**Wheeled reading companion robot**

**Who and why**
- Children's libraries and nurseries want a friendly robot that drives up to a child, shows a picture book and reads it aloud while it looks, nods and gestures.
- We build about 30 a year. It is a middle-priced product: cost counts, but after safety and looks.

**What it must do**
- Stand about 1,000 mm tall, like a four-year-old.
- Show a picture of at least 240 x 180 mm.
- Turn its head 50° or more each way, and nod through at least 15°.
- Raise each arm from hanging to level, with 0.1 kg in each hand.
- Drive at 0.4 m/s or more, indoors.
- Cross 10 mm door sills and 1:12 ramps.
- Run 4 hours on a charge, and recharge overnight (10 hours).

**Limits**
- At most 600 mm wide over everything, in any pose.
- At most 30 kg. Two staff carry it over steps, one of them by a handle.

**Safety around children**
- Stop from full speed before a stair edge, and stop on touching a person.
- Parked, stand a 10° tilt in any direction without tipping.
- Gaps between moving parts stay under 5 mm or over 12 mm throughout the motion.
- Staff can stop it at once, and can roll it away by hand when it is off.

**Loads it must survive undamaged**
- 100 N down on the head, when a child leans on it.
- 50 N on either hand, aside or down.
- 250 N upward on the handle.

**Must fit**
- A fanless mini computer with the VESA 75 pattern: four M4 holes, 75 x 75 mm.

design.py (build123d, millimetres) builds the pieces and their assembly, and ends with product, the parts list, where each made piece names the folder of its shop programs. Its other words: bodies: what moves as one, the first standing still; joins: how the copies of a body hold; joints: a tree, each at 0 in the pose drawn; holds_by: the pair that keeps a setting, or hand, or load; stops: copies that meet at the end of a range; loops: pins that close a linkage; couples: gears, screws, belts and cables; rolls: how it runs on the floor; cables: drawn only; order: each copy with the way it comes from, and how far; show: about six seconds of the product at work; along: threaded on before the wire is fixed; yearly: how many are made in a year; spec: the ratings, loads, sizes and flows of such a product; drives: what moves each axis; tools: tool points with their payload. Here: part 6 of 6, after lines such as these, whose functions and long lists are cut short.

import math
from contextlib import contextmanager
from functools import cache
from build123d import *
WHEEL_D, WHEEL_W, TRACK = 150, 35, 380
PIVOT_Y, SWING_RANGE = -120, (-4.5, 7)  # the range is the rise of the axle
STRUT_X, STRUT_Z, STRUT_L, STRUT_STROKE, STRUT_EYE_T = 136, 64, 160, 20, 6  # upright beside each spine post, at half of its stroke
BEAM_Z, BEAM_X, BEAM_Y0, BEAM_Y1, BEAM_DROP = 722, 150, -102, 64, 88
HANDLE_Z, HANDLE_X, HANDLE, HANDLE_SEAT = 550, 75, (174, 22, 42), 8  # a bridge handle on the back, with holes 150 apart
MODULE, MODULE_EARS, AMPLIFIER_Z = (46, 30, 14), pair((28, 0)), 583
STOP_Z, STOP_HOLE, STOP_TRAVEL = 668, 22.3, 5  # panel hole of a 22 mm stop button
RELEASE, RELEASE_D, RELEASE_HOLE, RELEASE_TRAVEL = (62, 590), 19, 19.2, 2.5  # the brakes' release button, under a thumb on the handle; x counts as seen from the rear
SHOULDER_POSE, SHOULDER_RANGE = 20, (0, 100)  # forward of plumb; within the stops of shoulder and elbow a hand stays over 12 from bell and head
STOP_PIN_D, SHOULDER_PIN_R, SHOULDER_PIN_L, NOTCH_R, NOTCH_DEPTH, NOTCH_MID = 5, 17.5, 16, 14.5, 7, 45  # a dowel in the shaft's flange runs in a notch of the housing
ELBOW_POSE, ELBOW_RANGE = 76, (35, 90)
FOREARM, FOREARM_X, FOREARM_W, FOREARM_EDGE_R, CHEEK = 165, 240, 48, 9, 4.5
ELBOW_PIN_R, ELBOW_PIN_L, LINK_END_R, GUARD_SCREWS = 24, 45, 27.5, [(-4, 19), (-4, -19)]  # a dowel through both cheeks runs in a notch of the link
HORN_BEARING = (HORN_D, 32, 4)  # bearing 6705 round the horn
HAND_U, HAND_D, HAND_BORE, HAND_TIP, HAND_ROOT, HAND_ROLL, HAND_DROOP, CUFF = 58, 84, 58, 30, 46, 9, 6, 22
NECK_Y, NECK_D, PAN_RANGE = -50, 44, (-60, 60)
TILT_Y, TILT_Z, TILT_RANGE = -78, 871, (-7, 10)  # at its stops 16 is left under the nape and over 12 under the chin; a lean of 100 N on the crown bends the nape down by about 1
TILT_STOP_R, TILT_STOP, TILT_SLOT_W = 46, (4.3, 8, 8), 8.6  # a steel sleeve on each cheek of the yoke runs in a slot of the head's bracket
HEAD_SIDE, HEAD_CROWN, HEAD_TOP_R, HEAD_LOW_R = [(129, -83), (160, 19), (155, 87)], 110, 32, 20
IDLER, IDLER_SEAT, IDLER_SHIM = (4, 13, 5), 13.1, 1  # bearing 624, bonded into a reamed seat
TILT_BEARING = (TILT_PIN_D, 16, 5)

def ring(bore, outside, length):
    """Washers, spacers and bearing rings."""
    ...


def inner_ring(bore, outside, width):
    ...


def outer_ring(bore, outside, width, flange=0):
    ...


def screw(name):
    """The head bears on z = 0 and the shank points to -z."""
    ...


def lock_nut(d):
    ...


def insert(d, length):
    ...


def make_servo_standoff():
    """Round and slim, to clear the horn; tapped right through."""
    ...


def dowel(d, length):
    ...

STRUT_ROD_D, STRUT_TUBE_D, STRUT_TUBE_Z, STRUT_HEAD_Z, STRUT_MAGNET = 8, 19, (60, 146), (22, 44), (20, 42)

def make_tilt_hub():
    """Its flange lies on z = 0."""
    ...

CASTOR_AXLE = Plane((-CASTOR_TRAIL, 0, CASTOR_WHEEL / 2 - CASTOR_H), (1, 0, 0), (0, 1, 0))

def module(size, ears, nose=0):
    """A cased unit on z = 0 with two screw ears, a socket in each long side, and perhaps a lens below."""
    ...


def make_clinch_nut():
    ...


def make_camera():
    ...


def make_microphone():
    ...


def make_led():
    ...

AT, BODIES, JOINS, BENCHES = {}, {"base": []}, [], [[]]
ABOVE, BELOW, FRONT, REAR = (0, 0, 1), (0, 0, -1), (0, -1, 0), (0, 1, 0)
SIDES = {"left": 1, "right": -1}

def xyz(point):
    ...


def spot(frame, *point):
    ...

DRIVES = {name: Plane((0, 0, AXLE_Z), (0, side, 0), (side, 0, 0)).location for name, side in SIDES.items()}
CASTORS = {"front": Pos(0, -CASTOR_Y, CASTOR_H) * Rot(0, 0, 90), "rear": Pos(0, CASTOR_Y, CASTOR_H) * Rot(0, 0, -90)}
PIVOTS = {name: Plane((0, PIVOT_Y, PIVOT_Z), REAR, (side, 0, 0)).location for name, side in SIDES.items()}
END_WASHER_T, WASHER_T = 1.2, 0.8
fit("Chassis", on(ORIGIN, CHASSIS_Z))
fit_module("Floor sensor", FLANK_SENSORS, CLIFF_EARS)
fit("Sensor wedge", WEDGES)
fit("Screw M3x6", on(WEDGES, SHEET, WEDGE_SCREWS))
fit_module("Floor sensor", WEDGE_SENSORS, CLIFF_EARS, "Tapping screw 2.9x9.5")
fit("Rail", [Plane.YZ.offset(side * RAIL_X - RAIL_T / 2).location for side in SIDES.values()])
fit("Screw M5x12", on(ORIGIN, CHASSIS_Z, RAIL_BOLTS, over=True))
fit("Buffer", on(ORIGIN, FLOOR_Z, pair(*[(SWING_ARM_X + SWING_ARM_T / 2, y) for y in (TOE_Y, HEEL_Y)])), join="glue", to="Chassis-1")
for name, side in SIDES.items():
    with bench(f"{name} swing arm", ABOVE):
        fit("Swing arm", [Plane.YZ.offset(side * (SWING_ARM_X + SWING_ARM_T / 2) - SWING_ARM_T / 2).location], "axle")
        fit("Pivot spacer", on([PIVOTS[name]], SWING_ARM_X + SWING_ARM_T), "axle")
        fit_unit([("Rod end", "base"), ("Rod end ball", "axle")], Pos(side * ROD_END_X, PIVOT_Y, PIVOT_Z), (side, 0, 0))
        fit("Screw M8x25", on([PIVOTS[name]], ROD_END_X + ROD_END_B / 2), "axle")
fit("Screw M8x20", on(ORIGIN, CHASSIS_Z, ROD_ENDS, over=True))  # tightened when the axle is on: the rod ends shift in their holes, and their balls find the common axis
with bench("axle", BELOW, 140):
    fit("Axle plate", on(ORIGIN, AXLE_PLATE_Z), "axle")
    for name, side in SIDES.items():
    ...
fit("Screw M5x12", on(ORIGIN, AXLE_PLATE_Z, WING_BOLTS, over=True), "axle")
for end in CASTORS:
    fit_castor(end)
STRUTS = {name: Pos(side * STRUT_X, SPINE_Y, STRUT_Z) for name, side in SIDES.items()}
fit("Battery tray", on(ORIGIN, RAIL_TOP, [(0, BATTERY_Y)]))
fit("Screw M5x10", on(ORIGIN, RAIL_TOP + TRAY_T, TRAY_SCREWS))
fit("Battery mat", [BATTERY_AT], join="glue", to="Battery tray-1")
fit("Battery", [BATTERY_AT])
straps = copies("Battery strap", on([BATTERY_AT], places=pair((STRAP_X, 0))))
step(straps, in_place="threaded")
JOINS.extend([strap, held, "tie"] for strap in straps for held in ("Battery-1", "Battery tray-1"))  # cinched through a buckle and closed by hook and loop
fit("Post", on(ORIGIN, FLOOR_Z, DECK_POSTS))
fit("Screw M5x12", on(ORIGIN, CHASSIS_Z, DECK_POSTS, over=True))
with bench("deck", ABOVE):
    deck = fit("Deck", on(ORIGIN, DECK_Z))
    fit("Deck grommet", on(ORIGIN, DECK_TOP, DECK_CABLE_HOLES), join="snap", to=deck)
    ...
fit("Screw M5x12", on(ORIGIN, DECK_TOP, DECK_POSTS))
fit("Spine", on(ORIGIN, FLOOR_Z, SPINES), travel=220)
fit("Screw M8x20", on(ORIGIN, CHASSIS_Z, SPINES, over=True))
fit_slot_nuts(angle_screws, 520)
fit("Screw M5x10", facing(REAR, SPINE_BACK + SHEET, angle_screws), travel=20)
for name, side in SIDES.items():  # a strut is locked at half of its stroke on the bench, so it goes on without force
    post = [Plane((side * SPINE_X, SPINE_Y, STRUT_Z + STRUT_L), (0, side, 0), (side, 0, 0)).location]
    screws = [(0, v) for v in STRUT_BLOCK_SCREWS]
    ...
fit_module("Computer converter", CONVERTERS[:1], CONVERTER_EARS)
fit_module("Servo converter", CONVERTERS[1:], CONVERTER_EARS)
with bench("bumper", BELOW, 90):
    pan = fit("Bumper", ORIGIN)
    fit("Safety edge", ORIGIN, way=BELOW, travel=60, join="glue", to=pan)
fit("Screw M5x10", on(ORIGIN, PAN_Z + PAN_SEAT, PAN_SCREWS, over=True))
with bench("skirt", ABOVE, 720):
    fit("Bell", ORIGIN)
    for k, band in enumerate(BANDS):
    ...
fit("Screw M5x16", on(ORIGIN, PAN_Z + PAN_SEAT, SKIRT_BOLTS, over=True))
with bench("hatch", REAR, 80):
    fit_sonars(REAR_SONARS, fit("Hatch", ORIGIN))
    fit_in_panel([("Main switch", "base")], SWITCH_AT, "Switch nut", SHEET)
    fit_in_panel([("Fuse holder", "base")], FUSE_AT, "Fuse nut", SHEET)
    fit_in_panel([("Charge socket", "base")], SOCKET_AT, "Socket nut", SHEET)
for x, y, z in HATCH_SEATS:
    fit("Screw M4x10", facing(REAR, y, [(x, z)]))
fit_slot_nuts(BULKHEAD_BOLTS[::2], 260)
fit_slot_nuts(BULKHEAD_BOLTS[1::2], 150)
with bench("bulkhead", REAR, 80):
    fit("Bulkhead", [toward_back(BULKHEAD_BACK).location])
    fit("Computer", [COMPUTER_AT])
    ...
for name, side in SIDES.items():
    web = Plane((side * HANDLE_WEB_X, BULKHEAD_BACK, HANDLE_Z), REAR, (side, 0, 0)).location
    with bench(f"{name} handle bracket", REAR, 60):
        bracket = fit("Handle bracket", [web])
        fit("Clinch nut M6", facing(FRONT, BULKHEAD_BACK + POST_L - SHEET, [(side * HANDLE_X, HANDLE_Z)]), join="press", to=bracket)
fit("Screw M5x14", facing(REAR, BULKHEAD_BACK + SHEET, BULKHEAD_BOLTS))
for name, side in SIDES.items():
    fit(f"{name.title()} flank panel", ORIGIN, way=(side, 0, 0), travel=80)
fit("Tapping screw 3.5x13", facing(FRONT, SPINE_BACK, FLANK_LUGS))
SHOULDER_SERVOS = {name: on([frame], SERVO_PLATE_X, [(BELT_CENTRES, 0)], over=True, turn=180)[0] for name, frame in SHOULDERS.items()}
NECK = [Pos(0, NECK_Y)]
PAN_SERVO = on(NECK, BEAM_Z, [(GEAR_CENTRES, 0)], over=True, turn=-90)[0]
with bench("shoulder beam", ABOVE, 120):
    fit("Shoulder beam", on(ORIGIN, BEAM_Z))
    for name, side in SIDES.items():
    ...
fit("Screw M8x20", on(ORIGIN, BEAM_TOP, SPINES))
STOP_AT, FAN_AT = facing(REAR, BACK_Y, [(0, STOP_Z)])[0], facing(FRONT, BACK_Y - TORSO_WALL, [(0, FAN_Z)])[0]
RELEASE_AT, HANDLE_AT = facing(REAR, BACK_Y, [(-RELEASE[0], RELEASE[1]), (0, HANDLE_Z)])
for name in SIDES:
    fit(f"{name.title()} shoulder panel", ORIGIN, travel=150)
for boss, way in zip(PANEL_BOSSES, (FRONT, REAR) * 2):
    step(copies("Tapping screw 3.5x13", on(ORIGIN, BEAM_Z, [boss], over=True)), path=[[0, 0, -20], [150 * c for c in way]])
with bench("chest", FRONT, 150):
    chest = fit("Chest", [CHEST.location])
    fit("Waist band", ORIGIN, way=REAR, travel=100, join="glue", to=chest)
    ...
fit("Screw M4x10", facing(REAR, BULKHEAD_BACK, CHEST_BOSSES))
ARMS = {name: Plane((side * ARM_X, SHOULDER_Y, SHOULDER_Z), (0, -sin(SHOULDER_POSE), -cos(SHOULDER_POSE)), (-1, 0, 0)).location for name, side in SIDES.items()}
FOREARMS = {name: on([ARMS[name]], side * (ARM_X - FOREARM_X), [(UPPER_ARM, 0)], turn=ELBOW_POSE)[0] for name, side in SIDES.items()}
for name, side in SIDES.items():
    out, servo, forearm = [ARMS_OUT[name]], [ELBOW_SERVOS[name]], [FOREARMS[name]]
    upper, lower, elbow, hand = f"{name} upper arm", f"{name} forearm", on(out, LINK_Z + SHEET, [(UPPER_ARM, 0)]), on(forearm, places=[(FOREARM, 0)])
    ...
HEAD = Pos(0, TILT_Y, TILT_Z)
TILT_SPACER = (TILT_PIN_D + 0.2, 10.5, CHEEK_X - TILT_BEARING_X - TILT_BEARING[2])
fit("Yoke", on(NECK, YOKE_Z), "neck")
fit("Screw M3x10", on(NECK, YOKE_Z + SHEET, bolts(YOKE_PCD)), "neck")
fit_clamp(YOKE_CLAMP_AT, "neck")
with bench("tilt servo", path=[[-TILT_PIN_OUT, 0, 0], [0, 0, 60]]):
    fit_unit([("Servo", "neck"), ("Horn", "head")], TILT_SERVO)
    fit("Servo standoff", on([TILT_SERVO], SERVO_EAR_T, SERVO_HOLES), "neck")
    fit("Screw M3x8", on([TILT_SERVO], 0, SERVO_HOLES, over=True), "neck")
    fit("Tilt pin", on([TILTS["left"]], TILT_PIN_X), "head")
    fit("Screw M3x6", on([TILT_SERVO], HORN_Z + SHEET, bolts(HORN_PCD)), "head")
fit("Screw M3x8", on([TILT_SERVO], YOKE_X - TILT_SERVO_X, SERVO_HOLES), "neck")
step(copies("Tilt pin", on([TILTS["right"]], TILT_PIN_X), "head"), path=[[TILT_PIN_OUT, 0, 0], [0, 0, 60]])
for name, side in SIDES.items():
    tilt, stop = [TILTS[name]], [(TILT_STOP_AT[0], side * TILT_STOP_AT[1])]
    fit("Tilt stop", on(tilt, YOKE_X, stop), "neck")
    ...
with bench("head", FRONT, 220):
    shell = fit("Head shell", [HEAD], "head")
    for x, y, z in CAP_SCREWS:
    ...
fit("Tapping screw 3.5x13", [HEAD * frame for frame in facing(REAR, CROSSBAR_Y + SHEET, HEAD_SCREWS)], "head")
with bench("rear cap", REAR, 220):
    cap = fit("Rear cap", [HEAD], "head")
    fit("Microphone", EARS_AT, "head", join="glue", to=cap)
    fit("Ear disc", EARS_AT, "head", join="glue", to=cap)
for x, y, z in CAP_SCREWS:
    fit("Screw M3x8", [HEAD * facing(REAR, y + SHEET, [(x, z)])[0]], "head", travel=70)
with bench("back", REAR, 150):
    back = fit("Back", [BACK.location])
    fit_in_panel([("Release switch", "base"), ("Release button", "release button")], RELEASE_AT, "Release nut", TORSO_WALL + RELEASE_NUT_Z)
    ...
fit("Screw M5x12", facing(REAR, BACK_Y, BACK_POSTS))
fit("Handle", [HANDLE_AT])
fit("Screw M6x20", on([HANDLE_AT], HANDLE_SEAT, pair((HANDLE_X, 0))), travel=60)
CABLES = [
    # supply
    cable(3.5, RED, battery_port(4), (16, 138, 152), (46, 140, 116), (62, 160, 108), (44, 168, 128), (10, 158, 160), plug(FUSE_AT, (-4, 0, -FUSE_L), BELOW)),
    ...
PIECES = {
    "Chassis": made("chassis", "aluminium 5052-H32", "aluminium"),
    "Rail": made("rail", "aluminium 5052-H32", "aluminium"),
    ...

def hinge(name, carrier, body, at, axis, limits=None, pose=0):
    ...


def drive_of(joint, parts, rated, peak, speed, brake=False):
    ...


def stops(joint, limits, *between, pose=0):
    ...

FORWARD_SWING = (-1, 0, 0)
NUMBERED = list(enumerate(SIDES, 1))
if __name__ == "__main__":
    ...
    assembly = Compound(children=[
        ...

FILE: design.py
        *[at * outer_ring(*IDLER) for at in AT["Idler outer ring"]],  # Idler outer ring
        *[at * inner_ring(*IDLER) for at in AT["Idler inner ring"]],  # Idler inner ring
        *[at * ring(4, 8, IDLER_SHIM) for at in AT["Idler shim"]],  # Idler shim
        *[at * outer_ring(*HORN_BEARING) for at in AT["Horn bearing outer ring"]],  # Horn bearing outer ring
        *[at * inner_ring(*HORN_BEARING) for at in AT["Horn bearing inner ring"]],  # Horn bearing inner ring
        *[at * dowel(STOP_PIN_D, ELBOW_PIN_L) for at in AT["Elbow stop pin"]],  # Elbow stop pin
        *[at * make_servo_standoff() for at in AT["Servo standoff"]],  # Servo standoff
        *[at * outer_ring(*TILT_BEARING, 18) for at in AT["Tilt bearing outer ring"]],  # Tilt bearing outer ring
        *[at * inner_ring(*TILT_BEARING) for at in AT["Tilt bearing inner ring"]],  # Tilt bearing inner ring
        *[at * ring(*TILT_SPACER) for at in AT["Tilt spacer"]],  # Tilt spacer
        *[at * make_tilt_hub() for at in AT["Tilt hub"]],  # Tilt hub
        *[at * ring(*TILT_STOP) for at in AT["Tilt stop"]],  # Tilt stop
        *[at * ring(3.2, 9, WASHER_T) for at in AT["Tilt washer"]],  # Tilt washer
        *[at * module(MODULE, MODULE_EARS[0][0]) for at in AT["Head hub"]],  # Head hub
        *[at * make_camera() for at in AT["Camera"]],  # Camera
        *[at * make_microphone() for at in AT["Microphone"]],  # Microphone
        *[at * make_led() for at in AT["Mouth light"]],  # Mouth light
        *[at * lock_nut(4) for at in AT["Lock nut M4"]],  # Lock nut M4
        *[at * lock_nut(5) for at in AT["Lock nut M5"]],  # Lock nut M5
        *[at * lock_nut(6) for at in AT["Lock nut M6"]],  # Lock nut M6
        *[at * make_clinch_nut() for at in AT["Clinch nut M6"]],  # Clinch nut M6
        *[at * insert(3, 5) for at in AT["Insert M3"]],  # Insert M3
        *[at * insert(4, 6) for at in AT["Insert M4"]],  # Insert M4
        *[at * insert(5, 8) for at in AT["Insert M5"]],  # Insert M5
        *[at * screw("ISO7380 M3x5") for at in AT["Screw M3x5"]],  # Screw M3x5
        *[at * screw("ISO7380 M3x6") for at in AT["Screw M3x6"]],  # Screw M3x6
        *[at * screw("ISO7380 M3x8") for at in AT["Screw M3x8"]],  # Screw M3x8
        *[at * screw("ISO7380 M3x10") for at in AT["Screw M3x10"]],  # Screw M3x10
        *[at * screw("ISO7380 M3x12") for at in AT["Screw M3x12"]],  # Screw M3x12
        *[at * screw("ISO7380 M4x6") for at in AT["Screw M4x6"]],  # Screw M4x6
        *[at * screw("ISO7380 M4x8") for at in AT["Screw M4x8"]],  # Screw M4x8
        *[at * screw("ISO7380 M4x10") for at in AT["Screw M4x10"]],  # Screw M4x10
        *[at * screw("ISO7380 M4x12") for at in AT["Screw M4x12"]],  # Screw M4x12
        *[at * screw("ISO7380 M4x16") for at in AT["Screw M4x16"]],  # Screw M4x16
        *[at * screw("ISO7380 M4x25") for at in AT["Screw M4x25"]],  # Screw M4x25
        *[at * screw("ISO7380 M5x8") for at in AT["Screw M5x8"]],  # Screw M5x8
        *[at * screw("ISO7380 M5x10") for at in AT["Screw M5x10"]],  # Screw M5x10
        *[at * screw("ISO7380 M5x12") for at in AT["Screw M5x12"]],  # Screw M5x12
        *[at * screw("ISO7380 M5x14") for at in AT["Screw M5x14"]],  # Screw M5x14
        *[at * screw("ISO7380 M5x16") for at in AT["Screw M5x16"]],  # Screw M5x16
        *[at * screw("ISO7380 M5x20") for at in AT["Screw M5x20"]],  # Screw M5x20
        *[at * screw("ISO7380 M6x14") for at in AT["Screw M6x14"]],  # Screw M6x14
        *[at * screw("ISO7380 M6x20") for at in AT["Screw M6x20"]],  # Screw M6x20
        *[at * screw("ISO7380 M8x20") for at in AT["Screw M8x20"]],  # Screw M8x20
        *[at * screw("ISO7380 M8x25") for at in AT["Screw M8x25"]],  # Screw M8x25
        *[at * screw("ISO4026 M4x5") for at in AT["Set screw M4x5"]],  # Set screw M4x5
        *[at * screw("ISO4026 M4x8") for at in AT["Set screw M4x8"]],  # Set screw M4x8
        *[at * screw("ISO4026 M4x10") for at in AT["Set screw M4x10"]],  # Set screw M4x10
        *[at * screw("TAPPING 2.2x6.5") for at in AT["Tapping screw 2.2x6.5"]],  # Tapping screw 2.2x6.5
        *[at * screw("TAPPING 2.9x9.5") for at in AT["Tapping screw 2.9x9.5"]],  # Tapping screw 2.9x9.5
        *[at * screw("TAPPING 2.9x13") for at in AT["Tapping screw 2.9x13"]],  # Tapping screw 2.9x13
        *[at * screw("TAPPING 3.5x13") for at in AT["Tapping screw 3.5x13"]],  # Tapping screw 3.5x13
        *[at * screw("TAPPING 3.5x16") for at in AT["Tapping screw 3.5x16"]],  # Tapping screw 3.5x16
    ])

product = {
    "name": "Wheeled reading robot",
    "yearly": 30,
    "pieces": PIECES,
    "bodies": BODIES,
    "joins": JOINS,
    "joints": [
        hinge("pan", "base", "neck", NECK[0].position + (0, 0, BEAM_Z), ABOVE, PAN_RANGE),
        hinge("pan servo", "base", "pan pinion", PAN_SERVO.position, ABOVE),
        hinge("tilt", "neck", "head", HEAD.position, (1, 0, 0), TILT_RANGE),
        {**hinge("swing", "base", "axle", PIVOTS["left"].position, (1, 0, 0), SWING_RANGE), "holds_by": ["Strut tube-1", "Strut rod-1"]},
        *[joint for name, side in SIDES.items() for joint in (
            hinge(f"{name} strut", "base", f"{name} strut tube", spot(STRUTS[name], 0, 0, STRUT_L), (1, 0, 0), (-2, 2)),
            {"name": f"{name} strut stroke", "type": "slide", "on": f"{name} strut tube", "moves": f"{name} strut rod", "at": spot(STRUTS[name], 0, 0, STRUT_TUBE_Z[0]), "axis": ABOVE,
             "range": [-STRUT_STROKE / 2, STRUT_STROKE / 2]},
            hinge(f"{name} wheel", "axle", f"{name} wheel", spot(DRIVES[name], 0, 0, TRACK / 2), (1, 0, 0)),
            hinge(f"{name} shoulder", "base", f"{name} upper arm", ARMS[name].position, FORWARD_SWING, SHOULDER_RANGE, SHOULDER_POSE),
            hinge(f"{name} shoulder servo", "base", f"{name} servo pulley", SHOULDER_SERVOS[name].position, FORWARD_SWING),
            hinge(f"{name} elbow", f"{name} upper arm", f"{name} forearm", FOREARMS[name].position, FORWARD_SWING, ELBOW_RANGE, ELBOW_POSE))],
        *[joint for end in CASTORS for joint in (
            hinge(f"{end} swivel", "base", f"{end} castor", CASTORS[end].position, ABOVE),
            hinge(f"{end} roller", f"{end} castor", f"{end} roller", spot(CASTORS[end], *CASTOR_AXLE.origin), (1, 0, 0)))],
        *[{"name": name, "type": "slide", "on": "base", "moves": name, "at": xyz(frame.position), "axis": FRONT, "range": [0, travel]}
          for name, frame, travel in (("stop button", STOP_AT, STOP_TRAVEL), ("release button", RELEASE_AT, RELEASE_TRAVEL))]],
    "loops": [{"between": [f"{name} strut rod", "axle"], "at": xyz(STRUTS[name].position), "axis": [1, 0, 0]} for name in SIDES],
    "stops": [
        *stops("swing", SWING_RANGE[:1], "Swing arm-1", "Buffer-2"),
        *stops("swing", SWING_RANGE[1:], "Swing arm-1", "Buffer-1"),
        *stops("tilt", TILT_RANGE, "Head bracket-1", "Tilt stop-1"),
        *[stop for k, name in NUMBERED for stop in (
            *stops(f"{name} shoulder", SHOULDER_RANGE, f"Shoulder stop pin-{k}", f"Shoulder housing-{k}", pose=SHOULDER_POSE),
            *stops(f"{name} elbow", ELBOW_RANGE, f"Elbow stop pin-{k}", f"Arm link-{k}", pose=ELBOW_POSE))]],
    "couples": [
        {"follows": "pan servo", "drive": "pan", "ratio": -1, "between": ["Pan pinion-1", "Neck gear-1"]},
        *[{"follows": f"{name} shoulder servo", "drive": f"{name} shoulder", "between": [f"Servo pulley-{k}", f"Shoulder pulley-{k}"], "belt": f"Belt-{k}"} for k, name in NUMBERED]],
    "rolls": {"along": FRONT, "wheels": [[f"{name} wheel", f"Tyre-{k}"] for k, name in NUMBERED] + [[f"{end} roller", f"Castor wheel-{k}"] for k, end in enumerate(CASTORS, 1)]},
    "drives": [  # the controller holds the servos to about their rating and a degree off the stops; a joint that is forced yields as far as its stop
        drive_of("pan", ["Servo-1", "Horn-1"], 0.8, 2.5, 90),
        drive_of("tilt", ["Servo-4", "Horn-4"], 0.8, 2.5, 60),
        *[drive for k, name in NUMBERED for drive in (
            drive_of(f"{name} wheel", [f"Wheel motor-{k}", f"Motor shaft-{k}"], 3, 6, 306, brake=True),  # held to 51 of its 60 rpm, or 0.4 m/s, for the stair edge
            drive_of(f"{name} shoulder", [f"Shoulder servo-{k}", f"Shoulder horn-{k}"], 1.6, 4.7, 60),
            drive_of(f"{name} elbow", [f"Servo-{k + 1}", f"Horn-{k + 1}"], 0.8, 2.5, 90))]],
    "tools": [{"on": f"{name.title()} hand-1", "at": spot(FOREARMS[name], FOREARM + HAND_U, 0, 0), "payload_kg": 0.1} for name in SIDES],
    "cables": CABLES,
    "order": BENCHES[0],
    "show": [
        {"move": {"roll": 300}, "seconds": 1.2},
        {"move": {"pan": 35, "tilt": 9, "left elbow": -38, "right elbow": -38}, "seconds": 1},
        {"light": True, "seconds": 0.4},
        {"move": {"left shoulder": 75, "left elbow": 10, "pan": 15, "tilt": -6}, "seconds": 1.4},
        {"move": {"left shoulder": 0, "right shoulder": 60, "right elbow": -10, "pan": -40, "tilt": 8}, "seconds": 1.4},
        {"move": {"left shoulder": 0, "right shoulder": 0, "left elbow": 0, "right elbow": 0, "pan": 0, "tilt": 0}, "seconds": 1}],
    "spec": {"grams": 22000,
             "volts": 25.6, "watts": 60, "run_hours": 4, "size": [None, None, 1000], "mates": [["Bulkhead-1", "VESA 75"]],
             "loads": [{"on": "Head shell-1", "newtons": 100, "way": BELOW, "at": spot(HEAD, 0, 55, HEAD_CROWN)},  # a child leans on the head, or pulls a hand aside or down
                       {"on": "Left hand-1", "newtons": 50, "way": [1, 0, 0], "at": spot(FOREARMS["left"], FOREARM + HAND_U, 0, 0)},
                       {"on": "Right hand-1", "newtons": 50, "way": BELOW, "at": spot(FOREARMS["right"], FOREARM + HAND_U, 0, 0)},
                       {"on": "Handle-1", "newtons": 250, "way": ABOVE, "at": spot(HANDLE_AT, 0, 0, HANDLE[2])}]},  # staff lift it by the handle
}
